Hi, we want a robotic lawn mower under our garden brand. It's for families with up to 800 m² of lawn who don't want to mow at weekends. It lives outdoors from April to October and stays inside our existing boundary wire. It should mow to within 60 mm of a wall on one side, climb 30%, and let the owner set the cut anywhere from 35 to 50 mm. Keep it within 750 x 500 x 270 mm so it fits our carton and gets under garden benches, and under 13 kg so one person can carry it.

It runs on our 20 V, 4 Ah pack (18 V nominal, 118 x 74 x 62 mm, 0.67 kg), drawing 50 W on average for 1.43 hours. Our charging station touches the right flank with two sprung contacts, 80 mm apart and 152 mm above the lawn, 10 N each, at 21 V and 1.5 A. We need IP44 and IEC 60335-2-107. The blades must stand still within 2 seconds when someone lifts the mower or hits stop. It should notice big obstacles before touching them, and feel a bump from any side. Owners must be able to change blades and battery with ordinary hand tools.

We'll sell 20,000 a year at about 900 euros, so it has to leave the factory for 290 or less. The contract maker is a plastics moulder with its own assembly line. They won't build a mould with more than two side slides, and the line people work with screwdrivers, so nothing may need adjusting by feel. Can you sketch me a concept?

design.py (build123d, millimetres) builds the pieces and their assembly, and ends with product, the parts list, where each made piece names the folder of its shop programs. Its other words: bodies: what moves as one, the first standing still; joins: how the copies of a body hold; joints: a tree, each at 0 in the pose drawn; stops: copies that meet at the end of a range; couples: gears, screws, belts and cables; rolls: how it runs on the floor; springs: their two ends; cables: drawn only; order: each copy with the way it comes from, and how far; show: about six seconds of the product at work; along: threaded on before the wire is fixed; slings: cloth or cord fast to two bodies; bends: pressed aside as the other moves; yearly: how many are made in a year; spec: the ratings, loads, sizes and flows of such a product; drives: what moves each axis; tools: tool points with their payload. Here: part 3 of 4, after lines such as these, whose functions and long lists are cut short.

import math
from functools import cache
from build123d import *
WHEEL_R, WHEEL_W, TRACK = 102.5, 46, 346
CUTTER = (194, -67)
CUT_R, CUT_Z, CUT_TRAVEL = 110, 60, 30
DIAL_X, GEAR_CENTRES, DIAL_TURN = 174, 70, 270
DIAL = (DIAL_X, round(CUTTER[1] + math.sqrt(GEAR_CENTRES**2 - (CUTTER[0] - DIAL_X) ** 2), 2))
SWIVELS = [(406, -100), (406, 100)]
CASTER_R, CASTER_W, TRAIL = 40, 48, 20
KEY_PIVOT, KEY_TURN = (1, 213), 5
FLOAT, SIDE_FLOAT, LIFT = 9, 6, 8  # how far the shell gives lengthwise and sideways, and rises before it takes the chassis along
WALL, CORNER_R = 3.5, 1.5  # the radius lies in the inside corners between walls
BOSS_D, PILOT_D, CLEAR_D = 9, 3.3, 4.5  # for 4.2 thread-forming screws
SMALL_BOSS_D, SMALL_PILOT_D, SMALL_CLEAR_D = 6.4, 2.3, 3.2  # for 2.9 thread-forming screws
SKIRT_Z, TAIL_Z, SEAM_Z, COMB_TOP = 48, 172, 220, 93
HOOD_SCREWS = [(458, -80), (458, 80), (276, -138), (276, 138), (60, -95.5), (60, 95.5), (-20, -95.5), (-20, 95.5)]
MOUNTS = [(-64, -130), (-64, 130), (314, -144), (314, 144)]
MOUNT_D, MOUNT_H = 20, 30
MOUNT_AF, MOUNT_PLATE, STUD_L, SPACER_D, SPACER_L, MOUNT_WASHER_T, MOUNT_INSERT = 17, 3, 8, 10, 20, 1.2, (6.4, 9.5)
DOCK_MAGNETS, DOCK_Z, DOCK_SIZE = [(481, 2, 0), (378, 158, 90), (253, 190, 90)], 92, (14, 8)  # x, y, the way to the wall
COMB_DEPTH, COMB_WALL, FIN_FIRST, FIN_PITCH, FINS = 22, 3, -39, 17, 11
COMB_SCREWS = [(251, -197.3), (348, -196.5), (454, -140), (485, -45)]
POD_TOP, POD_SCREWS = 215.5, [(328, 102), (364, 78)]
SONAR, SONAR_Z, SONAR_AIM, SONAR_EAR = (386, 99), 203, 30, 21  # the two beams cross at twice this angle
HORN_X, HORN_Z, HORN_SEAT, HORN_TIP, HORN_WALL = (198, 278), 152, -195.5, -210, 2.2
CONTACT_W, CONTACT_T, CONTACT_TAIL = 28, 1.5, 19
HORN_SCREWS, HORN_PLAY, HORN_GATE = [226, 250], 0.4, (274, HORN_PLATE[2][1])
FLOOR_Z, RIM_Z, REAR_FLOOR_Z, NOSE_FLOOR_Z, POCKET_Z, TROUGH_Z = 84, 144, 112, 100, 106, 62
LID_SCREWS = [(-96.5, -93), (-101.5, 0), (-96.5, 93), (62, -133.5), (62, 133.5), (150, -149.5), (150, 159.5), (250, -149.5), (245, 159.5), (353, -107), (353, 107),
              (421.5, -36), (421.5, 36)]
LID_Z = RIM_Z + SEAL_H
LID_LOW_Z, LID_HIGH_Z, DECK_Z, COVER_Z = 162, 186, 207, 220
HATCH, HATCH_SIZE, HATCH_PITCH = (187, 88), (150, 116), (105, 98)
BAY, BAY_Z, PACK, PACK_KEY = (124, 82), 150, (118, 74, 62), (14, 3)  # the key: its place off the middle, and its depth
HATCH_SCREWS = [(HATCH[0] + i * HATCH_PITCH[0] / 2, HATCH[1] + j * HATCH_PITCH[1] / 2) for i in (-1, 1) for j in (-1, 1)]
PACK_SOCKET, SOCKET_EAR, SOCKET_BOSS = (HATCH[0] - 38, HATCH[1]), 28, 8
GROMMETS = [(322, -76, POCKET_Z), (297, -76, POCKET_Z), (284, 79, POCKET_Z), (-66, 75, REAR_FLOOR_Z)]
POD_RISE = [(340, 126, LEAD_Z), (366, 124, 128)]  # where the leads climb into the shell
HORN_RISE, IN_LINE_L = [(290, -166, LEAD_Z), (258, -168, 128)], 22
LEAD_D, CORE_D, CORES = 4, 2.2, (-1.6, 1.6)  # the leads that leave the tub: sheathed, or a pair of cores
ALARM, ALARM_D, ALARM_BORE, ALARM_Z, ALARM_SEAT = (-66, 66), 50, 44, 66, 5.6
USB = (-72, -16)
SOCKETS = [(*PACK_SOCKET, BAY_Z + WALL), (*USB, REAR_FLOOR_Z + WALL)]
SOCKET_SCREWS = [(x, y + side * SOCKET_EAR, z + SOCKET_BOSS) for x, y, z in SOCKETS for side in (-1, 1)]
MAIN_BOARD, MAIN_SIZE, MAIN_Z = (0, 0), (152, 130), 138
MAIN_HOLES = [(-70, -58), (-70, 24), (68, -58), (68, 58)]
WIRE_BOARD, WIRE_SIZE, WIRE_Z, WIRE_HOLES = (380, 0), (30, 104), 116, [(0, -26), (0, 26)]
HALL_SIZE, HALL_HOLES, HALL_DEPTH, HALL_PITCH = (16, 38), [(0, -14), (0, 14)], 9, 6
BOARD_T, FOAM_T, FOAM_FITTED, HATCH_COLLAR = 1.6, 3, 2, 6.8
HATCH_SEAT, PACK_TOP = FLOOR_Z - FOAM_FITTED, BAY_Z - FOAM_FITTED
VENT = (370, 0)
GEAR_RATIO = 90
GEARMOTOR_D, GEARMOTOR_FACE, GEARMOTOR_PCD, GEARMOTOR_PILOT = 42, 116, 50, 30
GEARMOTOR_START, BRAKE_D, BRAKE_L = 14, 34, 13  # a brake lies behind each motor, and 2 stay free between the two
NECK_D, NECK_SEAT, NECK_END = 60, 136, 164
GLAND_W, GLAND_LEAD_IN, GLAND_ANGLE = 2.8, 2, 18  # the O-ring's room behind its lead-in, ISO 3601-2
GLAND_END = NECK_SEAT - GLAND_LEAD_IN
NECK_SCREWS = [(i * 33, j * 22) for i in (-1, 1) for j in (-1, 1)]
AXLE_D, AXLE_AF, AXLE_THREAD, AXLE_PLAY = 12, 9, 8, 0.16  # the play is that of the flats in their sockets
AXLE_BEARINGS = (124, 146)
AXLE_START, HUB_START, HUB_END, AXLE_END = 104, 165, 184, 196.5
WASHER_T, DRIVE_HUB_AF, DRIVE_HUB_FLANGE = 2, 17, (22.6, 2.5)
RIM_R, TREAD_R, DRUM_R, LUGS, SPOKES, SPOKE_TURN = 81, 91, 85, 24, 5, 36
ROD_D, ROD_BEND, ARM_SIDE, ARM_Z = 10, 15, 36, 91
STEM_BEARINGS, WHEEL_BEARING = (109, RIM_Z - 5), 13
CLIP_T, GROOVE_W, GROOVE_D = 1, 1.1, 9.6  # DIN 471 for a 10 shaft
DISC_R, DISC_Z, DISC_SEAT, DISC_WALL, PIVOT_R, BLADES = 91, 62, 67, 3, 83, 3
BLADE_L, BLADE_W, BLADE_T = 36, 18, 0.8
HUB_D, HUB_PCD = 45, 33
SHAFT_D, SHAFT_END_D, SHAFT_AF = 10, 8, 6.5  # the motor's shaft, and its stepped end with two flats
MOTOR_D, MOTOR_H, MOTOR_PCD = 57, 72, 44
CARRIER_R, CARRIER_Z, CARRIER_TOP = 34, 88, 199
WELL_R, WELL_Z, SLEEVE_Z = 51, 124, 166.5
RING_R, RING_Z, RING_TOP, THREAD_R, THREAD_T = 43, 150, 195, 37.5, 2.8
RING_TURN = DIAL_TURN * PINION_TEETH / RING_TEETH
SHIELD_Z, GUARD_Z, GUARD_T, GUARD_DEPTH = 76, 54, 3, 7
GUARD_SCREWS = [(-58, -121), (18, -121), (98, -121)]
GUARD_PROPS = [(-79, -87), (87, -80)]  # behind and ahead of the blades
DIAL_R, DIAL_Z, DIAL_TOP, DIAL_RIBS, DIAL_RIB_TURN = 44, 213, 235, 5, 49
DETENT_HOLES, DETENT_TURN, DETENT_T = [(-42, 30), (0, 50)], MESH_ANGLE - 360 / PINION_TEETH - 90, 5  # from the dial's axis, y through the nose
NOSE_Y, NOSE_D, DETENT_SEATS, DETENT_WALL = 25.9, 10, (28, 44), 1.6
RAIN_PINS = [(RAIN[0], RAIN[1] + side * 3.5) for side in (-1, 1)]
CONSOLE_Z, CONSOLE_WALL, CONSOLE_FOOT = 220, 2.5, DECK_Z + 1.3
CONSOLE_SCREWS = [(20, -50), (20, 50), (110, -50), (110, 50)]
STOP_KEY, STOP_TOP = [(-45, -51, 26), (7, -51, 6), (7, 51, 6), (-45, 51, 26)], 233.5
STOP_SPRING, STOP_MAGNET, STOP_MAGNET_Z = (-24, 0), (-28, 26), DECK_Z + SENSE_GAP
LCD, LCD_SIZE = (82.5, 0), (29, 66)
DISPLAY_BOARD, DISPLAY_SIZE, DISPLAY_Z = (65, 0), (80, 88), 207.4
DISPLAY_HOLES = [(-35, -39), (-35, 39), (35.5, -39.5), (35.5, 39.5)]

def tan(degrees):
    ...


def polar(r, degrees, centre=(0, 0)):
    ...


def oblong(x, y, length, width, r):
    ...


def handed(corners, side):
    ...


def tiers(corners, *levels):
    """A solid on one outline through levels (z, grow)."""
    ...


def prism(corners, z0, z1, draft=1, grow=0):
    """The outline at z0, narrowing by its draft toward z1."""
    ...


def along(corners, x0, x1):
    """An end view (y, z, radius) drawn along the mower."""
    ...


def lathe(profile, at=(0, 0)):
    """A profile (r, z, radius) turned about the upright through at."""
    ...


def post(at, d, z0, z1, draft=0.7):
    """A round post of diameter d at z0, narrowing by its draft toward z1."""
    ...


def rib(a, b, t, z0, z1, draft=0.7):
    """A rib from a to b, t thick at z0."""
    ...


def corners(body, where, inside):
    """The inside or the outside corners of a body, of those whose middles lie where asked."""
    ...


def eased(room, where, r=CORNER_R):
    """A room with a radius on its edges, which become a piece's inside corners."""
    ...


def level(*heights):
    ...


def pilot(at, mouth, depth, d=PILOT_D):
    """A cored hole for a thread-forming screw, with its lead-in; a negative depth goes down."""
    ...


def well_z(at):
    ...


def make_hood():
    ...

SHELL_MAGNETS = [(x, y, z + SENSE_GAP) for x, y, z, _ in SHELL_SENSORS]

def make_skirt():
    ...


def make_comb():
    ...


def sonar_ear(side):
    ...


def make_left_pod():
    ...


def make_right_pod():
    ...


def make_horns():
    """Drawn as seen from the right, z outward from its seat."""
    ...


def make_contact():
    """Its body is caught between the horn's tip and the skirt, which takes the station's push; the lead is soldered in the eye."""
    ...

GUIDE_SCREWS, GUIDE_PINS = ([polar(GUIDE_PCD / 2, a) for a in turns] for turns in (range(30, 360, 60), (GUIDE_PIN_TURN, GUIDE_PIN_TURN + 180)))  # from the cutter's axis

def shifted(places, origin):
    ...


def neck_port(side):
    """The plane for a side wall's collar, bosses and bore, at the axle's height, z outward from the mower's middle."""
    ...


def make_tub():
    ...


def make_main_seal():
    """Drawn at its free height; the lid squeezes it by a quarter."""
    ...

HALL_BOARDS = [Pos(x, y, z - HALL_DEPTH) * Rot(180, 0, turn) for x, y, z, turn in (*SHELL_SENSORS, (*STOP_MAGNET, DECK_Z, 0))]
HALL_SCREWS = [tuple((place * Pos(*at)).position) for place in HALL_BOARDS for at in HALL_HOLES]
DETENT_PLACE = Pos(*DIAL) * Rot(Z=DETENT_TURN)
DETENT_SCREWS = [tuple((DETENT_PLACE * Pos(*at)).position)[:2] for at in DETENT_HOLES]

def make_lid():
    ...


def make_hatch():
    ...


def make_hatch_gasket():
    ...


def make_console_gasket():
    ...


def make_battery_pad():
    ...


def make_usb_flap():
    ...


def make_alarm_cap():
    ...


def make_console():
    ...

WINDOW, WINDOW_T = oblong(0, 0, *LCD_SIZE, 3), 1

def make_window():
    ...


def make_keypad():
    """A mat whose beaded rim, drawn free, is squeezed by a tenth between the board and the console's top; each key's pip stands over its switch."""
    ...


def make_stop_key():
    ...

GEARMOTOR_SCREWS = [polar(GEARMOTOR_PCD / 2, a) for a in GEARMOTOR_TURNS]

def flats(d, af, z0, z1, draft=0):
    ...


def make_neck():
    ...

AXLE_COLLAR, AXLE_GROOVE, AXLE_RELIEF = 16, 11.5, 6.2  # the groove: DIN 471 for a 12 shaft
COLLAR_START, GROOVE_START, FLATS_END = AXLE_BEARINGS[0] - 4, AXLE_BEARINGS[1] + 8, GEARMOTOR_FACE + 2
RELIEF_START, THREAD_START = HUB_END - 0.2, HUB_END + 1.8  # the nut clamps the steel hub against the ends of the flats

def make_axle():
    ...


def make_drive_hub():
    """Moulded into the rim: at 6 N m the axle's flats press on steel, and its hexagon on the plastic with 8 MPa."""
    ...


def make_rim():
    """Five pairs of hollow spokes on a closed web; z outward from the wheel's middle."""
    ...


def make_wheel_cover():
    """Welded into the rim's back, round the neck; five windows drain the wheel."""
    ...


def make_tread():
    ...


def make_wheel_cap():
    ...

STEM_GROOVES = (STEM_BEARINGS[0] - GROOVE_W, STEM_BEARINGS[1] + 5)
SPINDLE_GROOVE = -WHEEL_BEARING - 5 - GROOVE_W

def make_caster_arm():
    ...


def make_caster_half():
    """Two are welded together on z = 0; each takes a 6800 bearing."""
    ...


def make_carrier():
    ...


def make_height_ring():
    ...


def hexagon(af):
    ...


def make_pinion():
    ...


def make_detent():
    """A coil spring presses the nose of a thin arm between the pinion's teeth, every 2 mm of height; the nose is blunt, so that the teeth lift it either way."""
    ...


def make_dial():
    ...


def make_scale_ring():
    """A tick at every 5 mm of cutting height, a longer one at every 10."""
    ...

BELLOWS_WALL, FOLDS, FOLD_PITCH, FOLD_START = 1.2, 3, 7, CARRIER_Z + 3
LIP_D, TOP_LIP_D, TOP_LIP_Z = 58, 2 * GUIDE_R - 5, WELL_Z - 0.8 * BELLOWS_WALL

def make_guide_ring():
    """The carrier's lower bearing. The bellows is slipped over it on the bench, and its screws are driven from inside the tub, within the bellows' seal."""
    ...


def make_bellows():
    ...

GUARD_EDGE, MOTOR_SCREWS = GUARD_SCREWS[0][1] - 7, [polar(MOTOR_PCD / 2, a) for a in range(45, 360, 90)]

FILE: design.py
@cache
def make_shield():
    """Rides on the carrier over the disc. It carries the guard by a wall along its outer edge, and by a prop at each end of the guard's free edge."""
    plan = [(-72, GUARD_EDGE, 6), (110, GUARD_EDGE, 8), (104, -60, 20), (42, 54, 40), (-44, 54, 40), (-76, -40, 20), (-88, -82, 12)]
    spokes = GUARD_SCREWS + GUARD_PROPS + [(-22, -121), (56, -121)]
    with BuildPart() as shield:
        add([prism(plan, SHIELD_Z, SHIELD_Z + WALL), post((0, 0), 96, SHIELD_Z + 1, CARRIER_Z, 20),
             rib((-66, GUARD_EDGE + 3), (104, GUARD_EDGE + 3), 3, SHIELD_Z + 1, GUARD_Z)])
        fillet(corners(shield.solid(), level(SHIELD_Z + WALL), True), CORNER_R)
        add([*(post(at, BOSS_D, SHIELD_Z + 1, GUARD_Z) for at in GUARD_SCREWS), *(rib((x - 4, y), (x + 4, y), 3.4, SHIELD_Z + 1, GUARD_Z) for x, y in GUARD_PROPS)])
        add([rib((0, 0), at, 2.6, SHIELD_Z + 1, z) for at in spokes for z in (SHIELD_Z + 6.5, SHIELD_Z - 4)])
        # the seat of a 10 x 18 x 5 shaft seal, and the groove for the bellows' lip
        seat = lathe([(0, CARRIER_Z + 1), (9.5, CARRIER_Z + 1), (9.5, CARRIER_Z), (9.02, CARRIER_Z - 0.5), (8.97, CARRIER_Z - 5), (6, CARRIER_Z - 5),
                      (5.9, CARRIER_Z - 8), (0, CARRIER_Z - 8)])
        dome = eased(post((0, 0), 90 + 10 * tan(20), SHIELD_Z - 6, CARRIER_Z - WALL, 20) - post((0, 0), 23.6, CARRIER_Z, CARRIER_Z - 7), level(CARRIER_Z - WALL))
        groove = post((0, 0), 2 * CARRIER_R + 4.4, CARRIER_Z - 0.8 * BELLOWS_WALL, CARRIER_Z + 1, -1) - post((0, 0), LIP_D - 2, CARRIER_Z - 2, CARRIER_Z + 2, 1)
        add([seat, dome, groove, *(pilot(at, GUARD_Z, 20) for at in GUARD_SCREWS), *(post(at, CLEAR_D, CARRIER_Z - WALL - 1, CARRIER_Z + 1, 0) for at in MOTOR_SCREWS)],
            mode=Mode.SUBTRACT)
    return shield.part


def make_guard():
    """At 42 N from below the whole cutter rides up over its detent; the guard has then used 1.4 of its 3.4 under the blade screws."""
    plan = [(-76, GUARD_EDGE, 5), (112, GUARD_EDGE, 8), (106, -74, 6), (-86, -74, 4)]
    slots = [(55, -110, 84), (-34, -110, 60), (62, -97, 62), (-2, -97, 44), (-52, -97, 36), (66, -84, 50), (8, -84, 48), (-46, -84, 42)]
    foot = GUARD_Z - GUARD_DEPTH
    with BuildPart() as guard:
        add(prism(plan, GUARD_Z, GUARD_Z - GUARD_T))
        add(prism(plan, GUARD_Z - 1, foot, 1, -0.2) - prism(plan, GUARD_Z, foot - 1, -1, -2.6))
        add([prism(oblong(x, y, length + 3.6, 9.6, 4.4), GUARD_Z - 1, foot) for x, y, length in slots])
        add([prism(oblong(x, y, length, 6, 2.6), GUARD_Z + 1, foot - 1, -1) for x, y, length in slots], mode=Mode.SUBTRACT)
        add([rib((x, GUARD_EDGE + 1.5), (x, -75.5), 2.8, GUARD_Z, foot, 1) for x in (-29, 4.5, 36.5)])
        add([post(at, CLEAR_D, GUARD_Z + 1, GUARD_Z - GUARD_T - 1, 0) for at in GUARD_SCREWS], mode=Mode.SUBTRACT)
    return guard.part


HUB_Z, HUB_TOP = DISC_SEAT + DISC_WALL, 79.5
HUB_WASHER_Z, HUB_PILOT_D = HUB_Z + 1, 6.4
BLADE_TURNS = [85 + 360 * k / BLADES for k in range(BLADES)]
HUB_SCREWS, PLATE_T = [polar(HUB_PCD / 2, a) for a in BLADE_TURNS], 2
INSERT_Z, INSERT_D, INSERT_L = CUT_Z + BLADE_T + 0.4, 5.6, 7.2  # it stands 0.2 out of the disc, so that the blade screw clamps brass alone


def hub_casting():
    """With a recess for the end screw's washer."""
    with BuildPart() as hub:
        add(lathe([(0, HUB_WASHER_Z), (6.3, HUB_WASHER_Z), (6.6, HUB_Z), (HUB_D / 2, HUB_Z), (HUB_D / 2 - 0.2, HUB_Z + 5, 1), (8.6, HUB_Z + 5, 1.5), (8.3, HUB_TOP, 0.8),
                   (0, HUB_TOP)]))
        add(post((0, 0), HUB_PILOT_D - 1.6, HUB_Z, HUB_TOP + 1, -3), mode=Mode.SUBTRACT)
    return hub.part


def make_hub():
    """The end screw draws it against the shaft's shoulder, and the broached flats drive it; the clamp plate keeps that screw from backing out."""
    with BuildPart() as hub:
        add(hub_casting())
        add(flats(SHAFT_END_D, SHAFT_AF, HUB_Z, HUB_TOP), mode=Mode.SUBTRACT)
        with Locations((0, 0, HUB_TOP)):
            with Locations(*HUB_SCREWS):
                Hole(2, HUB_TOP - HUB_Z)  # M4
    return hub.part


def make_clamp_plate():
    with BuildPart() as plate:
        with BuildSketch():
            Circle(HUB_D / 2)
            with Locations(*HUB_SCREWS):
                Circle(CLEAR_D / 2, mode=Mode.SUBTRACT)
        extrude(amount=PLATE_T)
    return plate.part


@cache
def make_disc():
    pad, top = INSERT_Z + 0.2, INSERT_Z + INSERT_L
    with BuildPart() as disc:
        add(lathe([(0, DISC_SEAT), (48, DISC_SEAT, 2), (54, DISC_Z), (DISC_R, DISC_Z), (DISC_R - 0.2, DISC_Z + 7), (DISC_R - 2.2, DISC_Z + 7),
                   (DISC_R - 2.4, DISC_Z + DISC_WALL, CORNER_R), (55, DISC_Z + DISC_WALL, 2), (49, HUB_Z, 2 + DISC_WALL), (HUB_D / 2 + 2.4, HUB_Z, 1),
                   (HUB_D / 2 + 2.2, HUB_Z + 2.5), (HUB_D / 2 + 0.7, HUB_Z + 2.5), (HUB_D / 2 + 0.15, HUB_Z), (0, HUB_Z)]))
        for a in BLADE_TURNS:
            at = polar(PIVOT_R, a)
            add(((post(at, 64, DISC_Z + 1, DISC_Z - 2.5) - post(at, 60, DISC_Z + 2, DISC_Z - 3, -1)) & post((0, 0), 2 * DISC_R - 1, DISC_Z + 1, DISC_Z - 3))
                - post((0, 0), 110, DISC_Z - 4, DISC_Z + 2, 1))
            add([rib(polar(31, a - turn, at), polar(37, a - turn, at), 1.8, DISC_Z + 1, DISC_Z - 2.5) for turn in (98, 118, 138)])
            add([post(at, 11.5, DISC_Z + 1, pad), post(at, 11.5, DISC_Z + 1, top)])
            add([post(at, INSERT_D, pad - 1, top + 1, 0), post(polar(HUB_PCD / 2, a), CLEAR_D, DISC_SEAT - 1, HUB_Z + 1, 0)], mode=Mode.SUBTRACT)
        add(post((0, 0), 12.6, DISC_SEAT - 1, HUB_Z + 1, -1), mode=Mode.SUBTRACT)  # for the end screw's head
    return disc.part


BLADE, BLADE_EYE, BLADE_BEVEL = oblong(CUT_R - PIVOT_R - BLADE_L / 2, 0, BLADE_L, BLADE_W, 0.8), 6.4, 20


def make_blade():
    """Ground on both long edges, to cut either way; x runs outward from its pivot."""
    with BuildPart() as blade:
        add(prism(BLADE, 0, BLADE_T, 0))
        Hole(BLADE_EYE / 2)
        add([along([(side * BLADE_W / 2, 0), (side * BLADE_W / 2, 2), (side * (BLADE_W / 2 - 2 / tan(BLADE_BEVEL)), 2)], -BLADE_L, BLADE_L) for side in (-1, 1)],
            mode=Mode.SUBTRACT)
    return blade.part


# ================================================================ circuit boards, bare
def board(size, holes):
    with BuildPart() as bare:
        with BuildSketch():
            RectangleRounded(*size, 2)
            with Locations(*holes):
                Circle(SMALL_CLEAR_D / 2, mode=Mode.SUBTRACT)
        extrude(amount=BOARD_T)
    return bare.part


def make_main_board():
    return board(MAIN_SIZE, MAIN_HOLES)


def make_display_board():
    return board(DISPLAY_SIZE, DISPLAY_HOLES)


def make_wire_board():
    return board(WIRE_SIZE, WIRE_HOLES)


def make_hall_board():
    return board(HALL_SIZE, HALL_HOLES)


# ================================================================ the blade screw, and bought parts
BLADE_SCREW_HEAD, BLADE_SCREW_SHOULDER, BLADE_SCREW_SOCKET, BLADE_SCREW_L = (9.6, 2.6), (6, 1.2), (2.5, 1.8), 7


def make_blade_screw():
    """Its shoulder bears on the insert and leaves the blade free; z = 0 is under the head."""
    (head_d, head_h), (shoulder_d, shoulder_h) = BLADE_SCREW_HEAD, BLADE_SCREW_SHOULDER
    tip = -shoulder_h - BLADE_SCREW_L
    with BuildPart() as screw:
        add(lathe([(0, tip), (2, tip), (2, -shoulder_h - 0.7), (1.77, -shoulder_h - 0.7), (1.77, -shoulder_h), (shoulder_d / 2, -shoulder_h), (shoulder_d / 2, 0),
                   (head_d / 2, 0), (head_d / 2, head_h - 1.2), (head_d / 2 - 1.2, head_h), (0, head_h)]))
        add(prism(hexagon(BLADE_SCREW_SOCKET[0]), head_h, head_h - BLADE_SCREW_SOCKET[1], 0), mode=Mode.SUBTRACT)
    return screw.part


def pan_screw(d, length, head_d, head_h, point):
    with BuildPart() as screw:
        add(lathe([(0, -length), (0.1 * d if point else 0.39 * d, -length), (d / 2, -length + (0.8 if point else 0.12) * d), (d / 2, 0), (head_d / 2, 0),
                   (head_d / 2, head_h * 0.5), (head_d * 0.32, head_h), (0, head_h)]))
        add(prism(hexagon(0.6 * d), head_h, head_h * 0.45, 0), mode=Mode.SUBTRACT)
    return screw.part


def tapping(d, length):
    return pan_screw(d, length, 1.9 * d, 0.83 * d, True)


def button_screw(d, length):
    with BuildPart() as screw:
        add(lathe([(0, -length), (0.39 * d, -length), (d / 2, -length + 0.12 * d), (d / 2, 0), (0.95 * d, 0), (0.95 * d, 0.08 * d), (0.86 * d, 0.22 * d), (0.39 * d, 0.55 * d),
                   (0, 0.55 * d)]))
        add(prism(hexagon(0.625 * d), 0.55 * d, 0.2 * d, 0), mode=Mode.SUBTRACT)
    return screw.part


def make_blade_insert():
    """Set with heat from above, so that its head hangs on the disc."""
    return tube(4, INSERT_D, INSERT_L) + tube(4, 7.9, 1, INSERT_L)


def make_nut():
    with BuildPart() as nut:
        add(prism(hexagon(13), 0, 6.8, 0) & lathe([(0, 0), (6.5, 0), (7.6, 0.8), (7.6, 6), (6.5, 6.8), (0, 6.8)]))
        add(lathe([(0, 6.8), (6.1, 6.8), (5.2, 9.2), (0, 9.2)]))
        Hole(AXLE_THREAD / 2)
    return nut.part


def tube(bore, outside, height, z=0):
    return lathe([(bore / 2, z), (outside / 2, z), (outside / 2, z + height), (bore / 2, z + height)])


def bearing(bore, outside, width):
    """The inner ring, and the outer ring with its balls and seals."""
    shoulder = bore + 0.32 * (outside - bore)
    r, seal, edge = shoulder / 2 + 0.3, outside / 2 - 0.12 * (outside - bore), outside / 2
    return tube(bore, shoulder, width), lathe([(r, 0.2), (seal, 0.2), (seal, 0), (edge - 0.3, 0), (edge, 0.3), (edge, width - 0.3), (edge - 0.3, width), (seal, width),
            (seal, width - 0.2), (r, width - 0.2)])


def circlip(groove, outside):
    # its lugs are left off
    with BuildPart() as clip:
        add(tube(groove, outside, CLIP_T))
        add(prism([(0, 0), (outside, -2), (outside, 2)], -1, 2, 0), mode=Mode.SUBTRACT)
    return clip.part


def shaft_seal(bore, outside, width):
    r, edge = bore / 2, outside / 2
    return lathe([(r, 0.8), (r + 1, 0.8), (r + 1.6, width - 1.4), (edge - 1.2, width - 1.4), (edge - 1.2, 0), (edge, 0), (edge, width), (r + 0.6, width), (r, 2)])


def o_ring(bore, cord):
    return Solid.make_torus((bore + cord) / 2, cord / 2)


def magnet(d, h):
    return lathe([(0, 0), (d / 2 - 0.15, 0), (d / 2, 0.2), (d / 2, h - 0.2), (d / 2 - 0.15, h), (0, h)])


def make_gearmotor_case():
    """Brake, motor with Hall sensors, three planetary stages and the mounting flange; z outward from the centre line."""
    face, r, spigot = GEARMOTOR_FACE, GEARMOTOR_D / 2, GEARMOTOR_PILOT / 2 - 0.02
    with BuildPart() as case:
        add(lathe([(0, GEARMOTOR_START - BRAKE_L), (BRAKE_D / 2, GEARMOTOR_START - BRAKE_L), (BRAKE_D / 2, GEARMOTOR_START),
                   (r - 2, GEARMOTOR_START), (r - 1, GEARMOTOR_START + 1), (r - 1, 26), (r - 0.2, 26), (r - 0.2, 66), (r - 1, 66), (r - 1, 68), (r, 68), (r, face - 3), (29, face - 3),
                   (29, face), (spigot, face), (spigot, face + 3), (spigot - 0.5, face + 3.5), (9.2, face + 3.5), (9.2, face - 16), (0, face - 16)]))
        add([post(at, 3.8, face - 4, face + 1, 0) for at in GEARMOTOR_SCREWS], mode=Mode.SUBTRACT)
    return case.part


def make_gearmotor_output():
    """Its socket has 0.16 of play, and so couples an axle that runs in bearings of its own."""
    with BuildPart() as output:
        add(post((0, 0), 18.2, GEARMOTOR_FACE - 15.8, GEARMOTOR_FACE + 1.5, 0))
        add(flats(AXLE_D + AXLE_PLAY, AXLE_AF + AXLE_PLAY, AXLE_START - 1, GEARMOTOR_FACE + 3), mode=Mode.SUBTRACT)
    return output.part


def make_blade_motor():
    foot, r, bore = CARRIER_Z + WALL, MOTOR_D / 2, SHAFT_D / 2 + 0.05
    with BuildPart() as case:
        add(lathe([(bore, foot - 2), (12.5, foot - 2), (12.5, foot), (r, foot), (r, foot + 10), (r - 0.6, foot + 10), (r - 0.6, foot + MOTOR_H - 10),
                   (r, foot + MOTOR_H - 10), (r, foot + MOTOR_H - 2), (r - 2, foot + MOTOR_H), (0, foot + MOTOR_H),
                   (0, foot + MOTOR_H - 6), (bore, foot + MOTOR_H - 6), (bore, foot + MOTOR_H - 16), (14.5, foot + MOTOR_H - 16), (14.5, foot + 12), (bore, foot + 12)]))
        add([post(at, 4, foot - 1, foot + 8, 0) for at in MOTOR_SCREWS], mode=Mode.SUBTRACT)
    return case.part


SHAFT_END, SHAFT_TAPPED = HUB_WASHER_Z + 0.5, 14


def make_blade_rotor():
    """Its stepped end stops 0.5 short of the washer, and is tapped M4."""
    foot, r = CARRIER_Z + WALL, SHAFT_D / 2
    with BuildPart() as rotor:
        add(lathe([(0, HUB_TOP), (r - 0.3, HUB_TOP), (r, HUB_TOP + 0.8), (r, foot + 12.1), (14, foot + 12.1), (14, foot + MOTOR_H - 16.1), (r, foot + MOTOR_H - 16.1),
                   (r, foot + MOTOR_H - 7), (0, foot + MOTOR_H - 7)]))
        add(flats(SHAFT_END_D - 0.04, SHAFT_AF - 0.04, SHAFT_END, HUB_TOP) & post((0, 0), SHAFT_END_D - 1.2, SHAFT_END, HUB_TOP, -30))
        add(post((0, 0), 4, SHAFT_END, SHAFT_END + SHAFT_TAPPED, 0), mode=Mode.SUBTRACT)
    return rotor.part


def make_mount():
    """A waisted rubber post on a hexagon plate, tapped M5 below. Four give 14 N a mm: with braking they stop the mower within the float, at 130 N."""
    r, top = MOUNT_AF / 2 - 0.1, MOUNT_H - MOUNT_PLATE
    with BuildPart() as mount:
        add([prism(hexagon(MOUNT_AF), 0, MOUNT_PLATE, 0), lathe([(0, MOUNT_PLATE), (r, MOUNT_PLATE), (r, 6), (r - 1.8, MOUNT_H / 2, 16), (r, top - 3), (r, top), (0, top)])])
        add(post((0, 0), 5, -1, STUD_L + 1, 0), mode=Mode.SUBTRACT)
    return mount.part


def stud(z):
    return lathe([(0, z), (2.5, z), (2.5, z + STUD_L - 0.6), (1.9, z + STUD_L), (0, z + STUD_L)])


def make_mount_head():
    """The hexagon plate bonded on the post, with an M5 stud; a spanner drives it, so that the rubber is not twisted."""
    return prism(hexagon(MOUNT_AF), MOUNT_H - MOUNT_PLATE, MOUNT_H, 0) + stud(MOUNT_H)


def make_mount_spacer():
    """Screwed into the buffer's foot, it slides in the tub's ear; its flats stand out below, and are held while the screw is tightened."""
    r = SPACER_D / 2
    with BuildPart() as spacer:
        add([lathe([(0, -SPACER_L), (r - 0.5, -SPACER_L), (r, 0.5 - SPACER_L), (r, 0), (0, 0)]), stud(0)])
        add([post((0, 0), 5, -SPACER_L, 11 - SPACER_L, 0), *(prism(oblong(side * 6, 0, 4, 12, 0), -SPACER_L, 5 - SPACER_L, 0) for side in (-1, 1))], mode=Mode.SUBTRACT)
    return spacer.part


def make_sonar():
    """Transducer, board and case; it looks along x."""
    with BuildPart() as sonar:
        add(prism(oblong(-2, 0, 22, 21, 3), -8.5, 8.5, 0))
        add(Plane.YZ * lathe([(0, 8), (8, 8), (8, 12), (7, 12), (7, 11.4), (0, 11.4)]))
        add(prism(oblong(-SONAR_EAR + 3, 0, 14, 9, 3), 0, 2, 0))
        add(post((-SONAR_EAR, 0), SMALL_CLEAR_D, -1, 3, 0), mode=Mode.SUBTRACT)
    return sonar.part


def make_battery():
    with BuildPart() as pack:
        add(tiers(oblong(*HATCH, *PACK[:2], 9), (PACK_TOP - PACK[2], -3), (PACK_TOP - PACK[2] + 3, 0), (PACK_TOP - 16, 0), (PACK_TOP - 12, -3), (PACK_TOP, -3.5)))
        # three funnelled slots over sprung contacts, and the groove for the bay's key
        add([tiers(oblong(PACK_SOCKET[0], PACK_SOCKET[1] + dy, 11, 1.2, 0), (PACK_TOP - 9, 0), (PACK_TOP - 2, 0), (PACK_TOP, 1.2)) for dy in (-10, 0, 10)], mode=Mode.SUBTRACT)
        add(prism(oblong(HATCH[0] + PACK_KEY[0], HATCH[1] - PACK[1] / 2, 4.6, 2 * PACK_KEY[1] + 1.4, 0), PACK_TOP - PACK[2], PACK_TOP, 0), mode=Mode.SUBTRACT)
    return pack.part


def socket_ears():
    return prism(oblong(0, 0, 9, 2 * SOCKET_EAR + 9, 4), SOCKET_BOSS, SOCKET_BOSS + 2, 0) - [post((0, side * SOCKET_EAR), SMALL_CLEAR_D, 0, 12, 0) for side in (-1, 1)]


def make_pack_socket():
    with BuildPart() as socket:
        add([prism(oblong(0, 0, 16, 34, 2), -WALL, 0, 0), prism(oblong(0, 0, 22, 40, 3), 0, SOCKET_BOSS + 2, 0), socket_ears()])
        add([tiers(oblong(0, dy, 9.8, 1.2, 0), (-WALL - 10, -0.4), (-WALL - 8.5, 0), (0, 0)) for dy in (-10, 0, 10)])
    return socket.part


def make_usb_socket():
    with BuildPart() as socket:
        add([prism(oblong(0, 0, 24, 46, 4), 0, 2, 0), prism(oblong(0, 0, 11, 20, 1), 2, 16, 0), socket_ears()])
        add(prism(oblong(0, 0, 5.2, 12.6, 0), -1, 10, 0), mode=Mode.SUBTRACT)  # USB type A
    return socket.part


def make_grommet(bores, d):
    """Its bores are a tenth under their cables, and its waist a tenth over the hole."""
    with BuildPart() as grommet:
        add(lathe([(0, -2), (7.5, -2), (8.5, 0), (6.6, 0), (6.6, WALL), (7.4, WALL), (5.5, WALL + 2.5), (0, WALL + 2.5)]))
        add([post((x, 0), 0.9 * d, -3, WALL + 3, 0) for x in bores], mode=Mode.SUBTRACT)
    return grommet.part


# ================================================================ places
def down(at, z):
    """A screw driven from above."""
    return Pos(*at[:2], z)


def up(at, z):
    """A screw driven from below."""
    return Pos(*at[:2], z) * Rot(X=180)


SIDES = {"right": -1, "left": 1}
PORTS = [Location(neck_port(side)) for side in SIDES.values()]
WHEELS = [port * Pos(Z=TRACK / 2) * Rot(Z=side * SPOKE_TURN) for port, side in zip(PORTS, SIDES.values())]
STEMS = [Pos(*at) for at in SWIVELS]
SPINDLES = [stem * Location(Plane((-TRAIL, 0, CASTER_R), z_dir=(0, 1, 0))) for stem in STEMS]
AT_CUTTER, AT_DIAL = Pos(*CUTTER), Pos(*DIAL)
PIVOTS = [polar(PIVOT_R, a, CUTTER) for a in BLADE_TURNS]
POD_PLACES = [(x, side * y) for side in SIDES.values() for x, y in POD_SCREWS]
HORNS = Location(Plane.XZ) * Pos(Z=-HORN_SEAT)
SPRING_FREE, SPRING_FITTED, SPRING_WIRE, SPRING_D = 36, STOP_TOP - 2.4 - DECK_Z, 0.8, 10
DETENT_FREE, DETENT_FITTED, DETENT_SPRING_D = 22, DETENT_SEATS[1] - DETENT_SEATS[0], 7.5
DETENT_SPRING = DETENT_PLACE * Location(Plane((0, DETENT_SEATS[0], RING_TOP - 1 - DETENT_T / 2), z_dir=(0, 1, 0)))


def in_line(rise, z=0):
    """The place of a plug on a straight stretch of a lead, or a place z along the plug."""
    start, end = (Vector(corner) for corner in rise)
    return Location(Plane(start + (end - start) * 0.35, z_dir=end - start)) * Pos(Z=z)


def coil(outside, length):
    with BuildPart() as spring:
        add(tube(outside - 2 * SPRING_WIRE, outside, length))
    return spring.part


def make_stop_spring():
    return coil(SPRING_D, SPRING_FITTED)


def make_detent_spring():
    return coil(DETENT_SPRING_D, DETENT_FITTED)


if __name__ == "__main__":
    long_screw, short_screw, motor_screw = tapping(4.2, 16), tapping(4.2, 13), tapping(3.5, 13)
    console_screw, small_screw, board_screw = tapping(2.9, 13), tapping(2.9, 9.5), tapping(2.9, 8)
    m4x14, m4x10, m5x10 = pan_screw(4, 14, 8, 3.1, False), pan_screw(4, 10, 8, 3.1, False), pan_screw(5, 10, 9.5, 3.7, False)
    axle_inner, axle_outer = bearing(12, 28, 8)
    caster_inner, caster_outer = bearing(10, 19, 5)
    neck, axle, rim, tread, cap, nut = make_neck(), make_axle(), make_rim(), make_tread(), make_wheel_cap(), make_nut()
    gearmotor_case, gearmotor_output, drive_hub, wheel_cover = make_gearmotor_case(), make_gearmotor_output(), make_drive_hub(), make_wheel_cover()
    arm, half, blade, blade_screw = make_caster_arm(), make_caster_half(), make_blade(), make_blade_screw()
    hall_board, contact, sonar, mount, mount_head = make_hall_board(), make_contact(), make_sonar(), make_mount(), make_mount_head()
    spacer, blade_insert = make_mount_spacer(), make_blade_insert()
    grommet, twin_grommet, sealing_washer = make_grommet([0], LEAD_D), make_grommet(CORES, CORE_D), tube(4.5, 7, 1)
    caster_seats = [place for stem, spindle in zip(STEMS, SPINDLES) for place in (stem * Pos(Z=STEM_BEARINGS[0]), stem * Pos(Z=STEM_BEARINGS[1]),
                        spindle * Pos(Z=-WHEEL_BEARING - 5), spindle * Pos(Z=WHEEL_BEARING))]
    caster_grooves = [place for stem, spindle in zip(STEMS, SPINDLES)
                      for place in (*(stem * Pos(Z=z + 0.05) for z in STEM_GROOVES), spindle * Pos(Z=SPINDLE_GROOVE + 0.05))]
    assembly = Compound(children=[
        Pos() * make_tub(),  # Tub-1

        Pos() * make_lid(),  # Lid-1
        Pos() * make_main_seal(),  # Main seal-1
        *[down(at, LID_Z + WALL) * long_screw for at in LID_SCREWS],  # Lid screw
        Pos() * make_battery(),  # Battery-1
        Pos(*SOCKETS[0]) * make_pack_socket(),  # Battery socket-1
        Pos(Z=PACK_TOP) * make_battery_pad(),  # Battery pad-1
        Pos() * make_hatch(),  # Hatch-1
        Pos(Z=FLOOR_Z - FOAM_T) * make_hatch_gasket(),  # Hatch gasket-1
        *[up(at, HATCH_SEAT - WALL) * long_screw for at in HATCH_SCREWS],  # Hatch screw
        Pos(*USB, REAR_FLOOR_Z) * make_usb_flap(),  # USB flap-1
        Pos(*SOCKETS[1]) * make_usb_socket(),  # USB socket-1
        *[down(at, at[2] + 2) * small_screw for at in SOCKET_SCREWS],  # Socket screw
        Pos(*ALARM, ALARM_Z) * make_alarm_cap(),  # Alarm cap-1
        Pos(*ALARM, ALARM_Z + ALARM_SEAT) * lathe([(0, 0), (21, 0), (21, 12), (19, 14), (0, 14)]),  # Sounder-1
        *[Pos(*at) * grommet for at in GROMMETS[::2]],  # Grommet
        *[Pos(*at) * twin_grommet for at in GROMMETS[1::2]],  # Twin grommet
        Pos(*VENT, LID_LOW_Z) * post((0, 0), 14, 0, 0.4, 0),  # Vent-1
        Pos(*MAIN_BOARD, MAIN_Z) * make_main_board(),  # Main board-1
        *[down(at, MAIN_Z + BOARD_T) * small_screw for at in shifted(MAIN_HOLES, MAIN_BOARD)],  # Main board screw
        Pos(*WIRE_BOARD, WIRE_Z) * make_wire_board(),  # Wire board-1
        *[down(at, WIRE_Z + BOARD_T) * small_screw for at in shifted(WIRE_HOLES, WIRE_BOARD)],  # Wire board screw
        *[place * hall_board for place in HALL_BOARDS],  # Hall board
        *[up(at, at[2] - BOARD_T) * board_screw for at in HALL_SCREWS],  # Hall board screw
        *[Pos(*at, DECK_Z - 9) * post((0, 0), 3, 0, 12, 0) for at in RAIN_PINS],  # Rain pin
        Pos() * make_console(),  # Console-1
        Pos(Z=DECK_Z) * make_console_gasket(),  # Console gasket-1
        *[up(at, DECK_Z - WALL) * console_screw for at in CONSOLE_SCREWS],  # Console screw
        Pos(*LCD, CONSOLE_Z - WINDOW_T) * make_window(),  # Window-1
        Pos() * make_keypad(),  # Keypad-1
        Pos(*DISPLAY_BOARD, DISPLAY_Z) * make_display_board(),  # Display board-1
        Pos(*LCD, DISPLAY_Z + BOARD_T) * prism(oblong(0, 0, LCD_SIZE[0], LCD_SIZE[1], 1), 0, 7, 0),  # Display-1
        *[up(at, DISPLAY_Z) * small_screw for at in shifted(DISPLAY_HOLES, DISPLAY_BOARD)],  # Display board screw
        Pos() * make_stop_key(),  # Stop key-1
        Pos(*STOP_SPRING, DECK_Z) * make_stop_spring(),  # Stop spring-1
        Pos(*STOP_MAGNET, STOP_MAGNET_Z) * magnet(10, 3),  # Stop magnet-1
        *[port * neck for port in PORTS],  # Neck
        *[port * Pos(Z=GLAND_END - GLAND_W / 2) * o_ring(59, 2) for port in PORTS],  # Neck O-ring
        *[port * down(at, NECK_SEAT + WALL) * short_screw for port in PORTS for at in NECK_SCREWS],  # Neck screw
        *[port * gearmotor_case for port in PORTS],  # Gearmotor
        *[port * Rot(Z=side * SPOKE_TURN) * gearmotor_output for port, side in zip(PORTS, SIDES.values())],  # Gearmotor output
        *[port * up(at, GEARMOTOR_FACE - 3) * motor_screw for port in PORTS for at in GEARMOTOR_SCREWS],  # Gearmotor screw
        *[wheel * Pos(Z=-TRACK / 2) * axle for wheel in WHEELS],  # Axle
        *[port * Pos(Z=z) * axle_inner for port in PORTS for z in AXLE_BEARINGS],  # Axle bearing inner
        *[port * Pos(Z=z) * axle_outer for port in PORTS for z in AXLE_BEARINGS],  # Axle bearing outer
        *[port * Pos(Z=GROOVE_START + 0.05) * circlip(AXLE_GROOVE, 15) for port in PORTS],  # Axle circlip
        *[port * Pos(Z=NECK_END - 9) * shaft_seal(12, 30.4, 7) for port in PORTS],  # Axle seal
        *[wheel * drive_hub for wheel in WHEELS],  # Drive hub
        *[wheel * rim for wheel in WHEELS],  # Rim
        *[wheel * wheel_cover for wheel in WHEELS],  # Wheel cover
        *[wheel * tread for wheel in WHEELS],  # Tread
        *[wheel * Pos(Z=HUB_END - TRACK / 2) * tube(8.4, 24, WASHER_T) for wheel in WHEELS],  # Wheel washer
        *[wheel * Pos(Z=HUB_END + WASHER_T - TRACK / 2) * nut for wheel in WHEELS],  # Wheel nut
        *[wheel * Pos(Z=WHEEL_W / 2) * cap for wheel in WHEELS],  # Wheel cap
        *[stem * arm for stem in STEMS],  # Caster arm
        *[spindle * Rot(X=flip) * half for spindle in SPINDLES for flip in (0, 180)],  # Caster half
        *[place * caster_inner for place in caster_seats],  # Caster bearing inner
        *[place * caster_outer for place in caster_seats],  # Caster bearing outer
        *[place * circlip(GROOVE_D, 12.8) for place in caster_grooves],  # Caster circlip
        *[spindle * tube(ROD_D - 0.08, 12.8, 3, WHEEL_BEARING + 5) for spindle in SPINDLES],  # Caster collar
        AT_DIAL * make_dial(),  # Dial-1
        AT_DIAL * Pos(Z=DIAL_TOP - 1) * make_scale_ring(),  # Scale ring-1
        AT_DIAL * make_pinion(),  # Pinion-1
        up(DIAL, DIAL_Z - 2.4) * sealing_washer,  # Dial washer-1
        up(DIAL, DIAL_Z - 3.4) * tapping(4.2, 19),  # Dial screw-1
        Pos(*DIAL, DIAL_Z - 1.7) * o_ring(15, 2),  # Dial O-ring-1
        DETENT_PLACE * make_detent(),  # Detent-1
        DETENT_SPRING * make_detent_spring(),  # Detent spring-1
        *[up(at, RING_TOP - 1 - DETENT_WALL) * small_screw for at in DETENT_SCREWS],  # Detent screw
        AT_CUTTER * make_height_ring(),  # Height ring-1
        AT_CUTTER * make_carrier(),  # Carrier-1
        AT_CUTTER * make_bellows(),  # Bellows-1
        AT_CUTTER * make_guide_ring(),  # Guide ring-1
        *[down(at, WELL_Z + WALL) * small_screw for at in shifted(GUIDE_SCREWS, CUTTER)],  # Guide screw
        AT_CUTTER * make_blade_motor(),  # Blade motor-1
        AT_CUTTER * make_blade_rotor(),  # Blade motor rotor-1
        AT_CUTTER * make_shield(),  # Shield-1
        AT_CUTTER * Pos(Z=CARRIER_Z - 5) * shaft_seal(SHAFT_D, 18.4, 5),  # Blade shaft seal-1
        *[up(at, CARRIER_Z - WALL) * sealing_washer for at in shifted(MOTOR_SCREWS, CUTTER)],  # Blade motor washer
        *[up(at, CARRIER_Z - WALL - 1) * m4x14 for at in shifted(MOTOR_SCREWS, CUTTER)],  # Blade motor screw
        AT_CUTTER * make_guard(),  # Guard-1
        *[up(at, GUARD_Z - GUARD_T) * long_screw for at in shifted(GUARD_SCREWS, CUTTER)],  # Guard screw
        AT_CUTTER * make_hub(),  # Hub-1
        up(CUTTER, HUB_WASHER_Z) * tube(4.3, 12, 1),  # Hub washer-1
        up(CUTTER, HUB_WASHER_Z - 1) * button_screw(4, 12),  # Hub screw-1
        AT_CUTTER * make_disc(),  # Disc-1
        AT_CUTTER * Pos(Z=DISC_SEAT - PLATE_T) * make_clamp_plate(),  # Clamp plate-1
        *[up(at, DISC_SEAT - PLATE_T) * m4x10 for at in shifted(HUB_SCREWS, CUTTER)],  # Disc screw
        *[Pos(*at, INSERT_Z) * blade_insert for at in PIVOTS],  # Blade insert
        *[Pos(*at, CUT_Z) * Rot(Z=a) * blade for at, a in zip(PIVOTS, BLADE_TURNS)],  # Blade
        *[up(at, CUT_Z) * blade_screw for at in PIVOTS],  # Blade screw
        *[Pos(*at, RIM_Z) * mount for at in MOUNTS],  # Mount
        *[Pos(*at, RIM_Z) * mount_head for at in MOUNTS],  # Mount head
        *[Pos(*at, RIM_Z + MOUNT_H) * tube(5, *MOUNT_INSERT) for at in MOUNTS],  # Mount insert
        *[Pos(*at, RIM_Z) * spacer for at in MOUNTS],  # Mount spacer
        *[up(at, RIM_Z - SPACER_L) * tube(5.3, 15, MOUNT_WASHER_T) for at in MOUNTS],  # Mount washer
        *[up(at, RIM_Z - SPACER_L - MOUNT_WASHER_T) * m5x10 for at in MOUNTS],  # Mount screw
        Pos() * make_skirt(),  # Skirt-1
        Pos() * make_hood(),  # Hood-1
        *[up(at, well_z(at) - WALL) * long_screw for at in HOOD_SCREWS],  # Hood screw
        Pos() * make_comb(),  # Comb-1
        *[up(at, COMB_TOP - COMB_WALL) * motor_screw for at in COMB_SCREWS],  # Comb screw
        Pos() * make_right_pod(),  # Right pod-1
        Pos() * make_left_pod(),  # Left pod-1
        *[up(at, well_z(at) - WALL) * long_screw for at in POD_PLACES],  # Pod screw
        *[Pos(SONAR[0], side * SONAR[1], SONAR_Z) * Rot(Z=-side * SONAR_AIM) * sonar for side in SIDES.values()],  # Sonar
        *[up(sonar_ear(side), SONAR_Z) * small_screw for side in SIDES.values()],  # Sonar screw
        *[in_line(handed(POD_RISE, side)) * post((0, 0), 9, 0, IN_LINE_L, 0) for side in SIDES.values()],  # Sonar plug
        in_line(HORN_RISE) * post((0, 0), 11, 0, IN_LINE_L, 0),  # Charging plug-1
        HORNS * make_horns(),  # Horns-1
        *[Pos(x, HORN_TIP + HORN_WALL, HORN_Z + CONTACT_T / 2) * Rot(X=180) * contact for x in HORN_X],  # Contact
        *[HORNS * up((x, HORN_Z), -2.9) * small_screw for x in HORN_SCREWS],  # Horn screw
        *[Pos(*at) * magnet(10, 3) for at in SHELL_MAGNETS],  # Shell magnet
        *[Pos(x, y, DOCK_Z - 1) * prism(oblong(0, 0, *DOCK_SIZE[::-1], 0), 0, 4, 0) for x, y, _ in DOCK_MAGNETS],  # Dock magnet
    ])


def made(name, material, finish, **more):
    return {name: {"folder": name.lower().replace(" ", "_"), "material": material, "finish": finish, **more}}


def bought(name, what, **more):
    return {name: {"bought": what, **more}}


def thread(d, pitch, z0, z1, male=False):
    return {"male": male, "d": d, "pitch": pitch, "from": [0, 0, z0], "to": [0, 0, z1]}


def copies(name, *numbers):
    return [f"{name}-{n}" for n in numbers]


def every(name, count):
    return copies(name, *range(1, count + 1))


BLACK, GREY, RED, WHITE = "#2c2c2e plastic", "#38383a plastic", "#c4202a plastic", "#f4f4f4 plastic"
STAINLESS = {"material": "stainless steel 304", "finish": "stainless steel"}
BRASS = {"material": "brass C360", "finish": "brass"}
RUBBER = {"material": "rubber NBR", "finish": "black rubber"}
EPDM = {"material": "rubber EPDM", "finish": "black rubber"}
SEALING_WASHER = "bonded sealing washer M4, 4.5 x 7 x 1, with NBR lip"
GEARMOTOR = f"brushless motor {GEARMOTOR_D} mm, 18 V 25 W, with Hall sensors, {GEAR_RATIO}:1 planetary gearbox and spring-closed brake 0.05 N m, 18 V 1 W"
MOUNT = "waisted rubber buffer 20 x 30, 60 Shore A, with hexagon plates, M5 tapped and M5 stud"
BLADE_MOTOR = "brushless motor 57 mm, 18 V 70 W, 3000 rpm, with Hall sensors, two sealed 6000 bearings and a stepped, tapped shaft"

pieces = {
    **made("Tub", "PP-GF30", BLACK), **made("Lid", "ASA", GREY), **made("Main seal", "silicone", "light grey rubber"),
    **made("Hatch", "PP-GF30", BLACK), **made("Hatch gasket", "foam", "black rubber"), **made("Battery pad", "foam", "black rubber"),
    **made("USB flap", "rubber EPDM", "black rubber"), **made("Alarm cap", "ABS", BLACK),
    **made("Console", "ASA", GREY), **made("Console gasket", "foam", "black rubber"), **made("Window", "PC", "clear"), **made("Keypad", "silicone", "#8c8c8c plastic"),
    **made("Stop key", "ASA", "#e8262c plastic"), **made("Stop spring", "stainless steel 304", "stainless steel"),
    **made("Main board", "FR4", "green paint"), **made("Display board", "FR4", "green paint"), **made("Wire board", "FR4", "green paint"),
    **made("Hall board", "FR4", "green paint"),
    **made("Neck", "PA6-GF30", BLACK), **made("Axle", "stainless steel 303", "stainless steel",
        threads=[{"male": True, "d": AXLE_THREAD, "pitch": 1.25, "from": [0, 0, THREAD_START], "to": [0, 0, AXLE_END]}]),
    **made("Drive hub", "sintered stainless steel", "stainless steel"), **made("Rim", "PP-GF30", BLACK), **made("Wheel cover", "PP-GF30", BLACK),
    **made("Tread", "TPE", RED), **made("Wheel cap", "PP", BLACK),
    **made("Caster arm", "stainless steel 304", "stainless steel"), **made("Caster half", "PP", BLACK),
    **made("Dial", "ASA", GREY), **made("Scale ring", "ASA", "#e8262c plastic"), **made("Pinion", "PA6", "white plastic"),
    **made("Height ring", "acetal (POM)", "white plastic"),
    **made("Detent", "acetal (POM)", "white plastic", flexible=True), **made("Detent spring", "stainless steel 304", "stainless steel"),
    **made("Carrier", "PA6-GF30", BLACK), **made("Guide ring", "acetal (POM)", "white plastic"), **made("Bellows", "rubber EPDM", "black rubber"),
    **made("Shield", "PA6-GF30", BLACK), **made("Guard", "PP-GF30", BLACK), **made("Hub", "aluminium A380", "aluminium"),
    **made("Clamp plate", "aluminium 5052-H32", "aluminium"),
    **made("Disc", "PA6-GF30", BLACK), **made("Blade", "stainless steel 420", "stainless steel"),
    **made("Blade screw", "stainless steel 304", "stainless steel",
           threads=[{"male": True, "d": 4, "pitch": 0.7, "from": [0, 0, -BLADE_SCREW_SHOULDER[1] - 0.7], "to": [0, 0, -BLADE_SCREW_SHOULDER[1] - BLADE_SCREW_L]}]),
    **made("Skirt", "ASA", GREY), **made("Hood", "ASA", WHITE), **made("Comb", "PP", RED), **made("Left pod", "ASA", GREY), **made("Right pod", "ASA", GREY),
    **made("Horns", "PC-ABS", RED), **made("Contact", "brass C260", "nickel"),
    # the blade, disc, hub, motor and mount screws have a thread-locking patch
    **{name: {"bought": size, **STAINLESS} for size, names in {
        "TAPPING 4.2x19": ["Dial screw"], "TAPPING 4.2x16": ["Lid screw", "Hatch screw", "Guard screw", "Hood screw", "Pod screw"], "TAPPING 4.2x13": ["Neck screw"],
        "TAPPING 3.5x13": ["Gearmotor screw", "Comb screw"],
        "TAPPING 2.9x13": ["Console screw"], "TAPPING 2.9x9.5": ["Main board screw", "Wire board screw", "Socket screw", "Detent screw", "Display board screw",
        "Sonar screw", "Horn screw", "Guide screw"], "TAPPING 2.9x8": ["Hall board screw"],
        "ISO7045 M4x14": ["Blade motor screw"], "ISO7045 M4x10": ["Disc screw"], "ISO7045 M5x10": ["Mount screw"], "ISO7380 M4x12": ["Hub screw"],
        "ISO7040 M8": ["Wheel nut"], "ISO2338 3x12": ["Rain pin"],
        "BEARING 6001-2RS": ["Axle bearing inner", "Axle bearing outer"], "BEARING 6800-2RS": ["Caster bearing inner", "Caster bearing outer"]}.items()
       for name in names},
    **bought("Wheel washer", "large washer DIN 9021 8.4 x 24 x 2", **STAINLESS), **bought("Mount washer", "large washer DIN 9021 5.3 x 15 x 1.2", **STAINLESS),
    **bought("Hub washer", "large washer DIN 9021 4.3 x 12 x 1", **STAINLESS),
    # the inserts' knurls are drawn at the size of their holes
    **bought("Blade insert", f"headed heat-set insert M4 for a hole of {INSERT_D}", **BRASS, threads=[thread(4, 0.7, 0, INSERT_L + 1)]),
    **bought("Mount insert", f"heat-set insert M5 for a hole of {MOUNT_INSERT[0]}", **BRASS, threads=[thread(5, 0.8, 0, MOUNT_INSERT[1])]),
    **bought("Mount spacer", "round spacer bolt M5, 10 x 20, male and female, with spanner flats", **STAINLESS,
             threads=[thread(5, 0.8, 0, STUD_L, True), thread(5, 0.8, -SPACER_L, 11 - SPACER_L)]),
    **bought("Stop magnet", "MAGNET 10x3"), **bought("Shell magnet", "MAGNET 10x3"),
    **bought("Dock magnet", "block magnet 14 x 8 x 4, NdFeB, nickel plated", finish="nickel", grams=3.4),
    **bought("Neck O-ring", "ORING 59x2", **RUBBER), **bought("Dial O-ring", "ORING 15x2", **RUBBER),
    **bought("Axle circlip", "circlip DIN 471 12 x 1", flexible=True, **STAINLESS), **bought("Caster circlip", "circlip DIN 471 10 x 1", flexible=True, **STAINLESS),
    **bought("Caster collar", "press-on collar 12.8 x 3 for a 10 shaft", **STAINLESS), **bought("Axle seal", "radial shaft seal 12 x 30 x 7", **RUBBER),
    **bought("Blade shaft seal", "radial shaft seal 10 x 18 x 5", **RUBBER),
    **bought("Grommet", "sealing grommet 12 mm for one 4 mm cable", **EPDM), **bought("Twin grommet", "sealing grommet 12 mm for two 2.2 mm cores", **EPDM),
    **bought("Dial washer", SEALING_WASHER, **STAINLESS), **bought("Blade motor washer", SEALING_WASHER, **STAINLESS),
    **bought("Vent", "vent membrane 14 mm on a self-adhesive polyester ring, IP67", material="PET", finish="white plastic"),
    **bought("Sonar plug", "sealed keyed in-line plug and socket, 4 poles", finish=BLACK, grams=4),
    **bought("Charging plug", "sealed keyed in-line plug and socket, 2 poles, 5 A", finish=BLACK, grams=5),
    **bought("Gearmotor", GEARMOTOR, finish="steel", grams=830), **bought("Gearmotor output", GEARMOTOR, finish="steel", grams=22),
    **bought("Blade motor", BLADE_MOTOR, finish="aluminium", grams=560,
             threads=[{"male": False, "d": 4, "pitch": 0.7, "from": [*at, CARRIER_Z + WALL], "to": [*at, CARRIER_Z + WALL + 8]} for at in MOTOR_SCREWS]),
    **bought("Blade motor rotor", BLADE_MOTOR, finish="steel", grams=230, threads=[thread(4, 0.7, SHAFT_END, SHAFT_END + SHAFT_TAPPED)]),
    **bought("Battery", "lithium-ion pack 18 V (20 V max) 4 Ah, 5S2P, with protection circuit and thermistor", finish=BLACK, grams=670),
    **bought("Battery socket", "keyed three-blade pack connector 20 V 15 A", finish=BLACK, grams=10),
    **bought("USB socket", "sealed USB type A panel socket", finish=BLACK, grams=9),
    **bought("Sounder", "sealed piezo sounder 42 mm, 12 to 24 V, 20 mA", finish=BLACK, grams=18),
    **bought("Display", "graphic LCD module 128 x 48, 3.3 V, SPI", finish="#4a4f50 plastic", grams=18),
    **bought("Sonar", "sealed ultrasonic sensor 58 kHz, 5 V, 20 mA, with plug", finish=BLACK, grams=22),
    **bought("Mount", MOUNT, material="rubber NR", finish="black rubber", grams=14, threads=[thread(5, 0.8, 0, STUD_L + 1)]),
    **bought("Mount head", MOUNT, finish="zinc steel", grams=7, threads=[thread(5, 0.8, MOUNT_H, MOUNT_H + STUD_L, True)]),
}


def hinge(name, on, moves, at, axis, **more):
    return {"name": name, "type": "hinge", "on": on, "moves": moves, "at": list(at), "axis": list(axis), **more}


def put(names, way=None, travel=30, **more):
    return {"put": [names] if isinstance(names, str) else names, **({"from": list(way), "travel": travel} if way else {}), **more}


def group(name, steps, way, travel, **more):
    return [{"group": name, "steps": steps}, put(f"@{name}", way, travel, **more)]


def rings(name, *numbers):
    return copies(f"{name} inner", *numbers) + copies(f"{name} outer", *numbers)


UP, DOWN, AHEAD = (0, 0, 1), (0, 0, -1), (1, 0, 0)
GROMMET_COPIES = every("Grommet", 2) + every("Twin grommet", 2)
bodies = {
    "chassis": ["Tub-1"],
    "shell posts": [copy for name in ("Mount spacer", "Mount", "Mount washer", "Mount screw") for copy in every(name, 4)],
    "shell": ["Skirt-1", *every("Mount head", 4), *every("Mount insert", 4), "Hood-1", "Comb-1", "Right pod-1", "Left pod-1", "Horns-1",
              *every("Hood screw", 8), *every("Comb screw", 4), *every("Pod screw", 4), *every("Sonar", 2), *every("Sonar screw", 2),
              *every("Contact", 2), *every("Horn screw", 2), *every("Shell magnet", 4), *every("Dock magnet", 3)],
    "stop key": ["Stop key-1", "Stop magnet-1"],
    "dial": ["Dial-1", "Scale ring-1", "Pinion-1", "Dial washer-1", "Dial screw-1"],
    "height ring": ["Height ring-1"],
    "carrier": ["Carrier-1", "Blade motor-1", "Shield-1", "Blade shaft seal-1", "Guard-1", *every("Blade motor washer", 4), *every("Blade motor screw", 4),
                *every("Guard screw", 3)],
    "disc": ["Blade motor rotor-1", "Hub-1", "Hub washer-1", "Hub screw-1", "Disc-1", "Clamp plate-1", *every("Disc screw", BLADES), *every("Blade insert", BLADES),
             *every("Blade screw", BLADES)],
    **{f"blade {n}": [f"Blade-{n}"] for n in range(1, BLADES + 1)},
}
joints = [
    hinge("blade disc", "carrier", "disc", (*CUTTER, CUT_Z), UP),
    # the blades swing free, and are flung outward as the disc turns
    *(hinge(f"blade {n}", "disc", f"blade {n}", (*at, CUT_Z), UP, holds_by="load") for n, at in enumerate(PIVOTS, 1)),
    hinge("height dial", "chassis", "dial", (*DIAL, DIAL_Z), UP, range=[0, DIAL_TURN], holds_by=["Detent-1", "Pinion-1"]),
    # the dial's lug and stop end the travel of ring and carrier too
    hinge("height ring", "chassis", "height ring", (*CUTTER, RING_Z), UP, range=[-RING_TURN, 0]),
    {"name": "cutting height", "type": "slide", "on": "chassis", "moves": "carrier", "at": [*CUTTER, WELL_Z], "axis": list(UP), "range": [-CUT_TRAVEL, 0]},
    hinge("stop key", "chassis", "stop key", (KEY_PIVOT[0], 0, KEY_PIVOT[1]), (0, -1, 0), range=[0, KEY_TURN]),
    # each post slides by itself, so that any one corner of the shell can rise; its weight sets it down again
    {"name": "shell lift", "type": "slide", "on": "chassis", "moves": "shell posts", "at": [*MOUNTS[0], RIM_Z], "axis": list(UP), "range": [0, LIFT], "holds_by": "hand"},
    # the shell has no guide: on its buffers it gives sideways too
    {"name": "shell float", "type": "slide", "on": "shell posts", "moves": "shell", "at": [*MOUNTS[0], RIM_Z + MOUNT_H / 2], "axis": list(AHEAD), "range": [-FLOAT, FLOAT]},
]
joins = [
    *([copy, "Tub-1", "snap"] for copy in GROMMET_COPIES), ["Alarm cap-1", "Tub-1", "press"], ["Blade shaft seal-1", "Shield-1", "press"],
    *([copy, "Horns-1", "press"] for copy in every("Contact", 2)),
    ["USB flap-1", "Tub-1", "press"],  # a soft plug, pulled out by its tab to reach the socket
    ["Dial O-ring-1", "Lid-1", "press"],  # it lies in its counterbore under the dial, squeezed 15% by the spindle
    # knurled, and set with heat
    *([copy, "Disc-1", "press"] for copy in every("Blade insert", BLADES)), *([copy, "Skirt-1", "press"] for copy in every("Mount insert", 4)),
    ["Sounder-1", "Alarm cap-1", "glue"], ["Vent-1", "Lid-1", "glue"], ["Battery pad-1", "Battery-1", "glue"],
    *([copy, "Lid-1", "glue"] for copy in every("Rain pin", 2)),
    ["Window-1", "Console-1", "glue"], ["Stop magnet-1", "Stop key-1", "glue"], ["Scale ring-1", "Dial-1", "glue"], ["Display-1", "Display board-1", "solder"],
    *([copy, "Skirt-1", "glue"] for copy in every("Shell magnet", 4) + every("Dock magnet", 3)),
]
drive_steps, caster_steps, wheel_steps = [], [], []
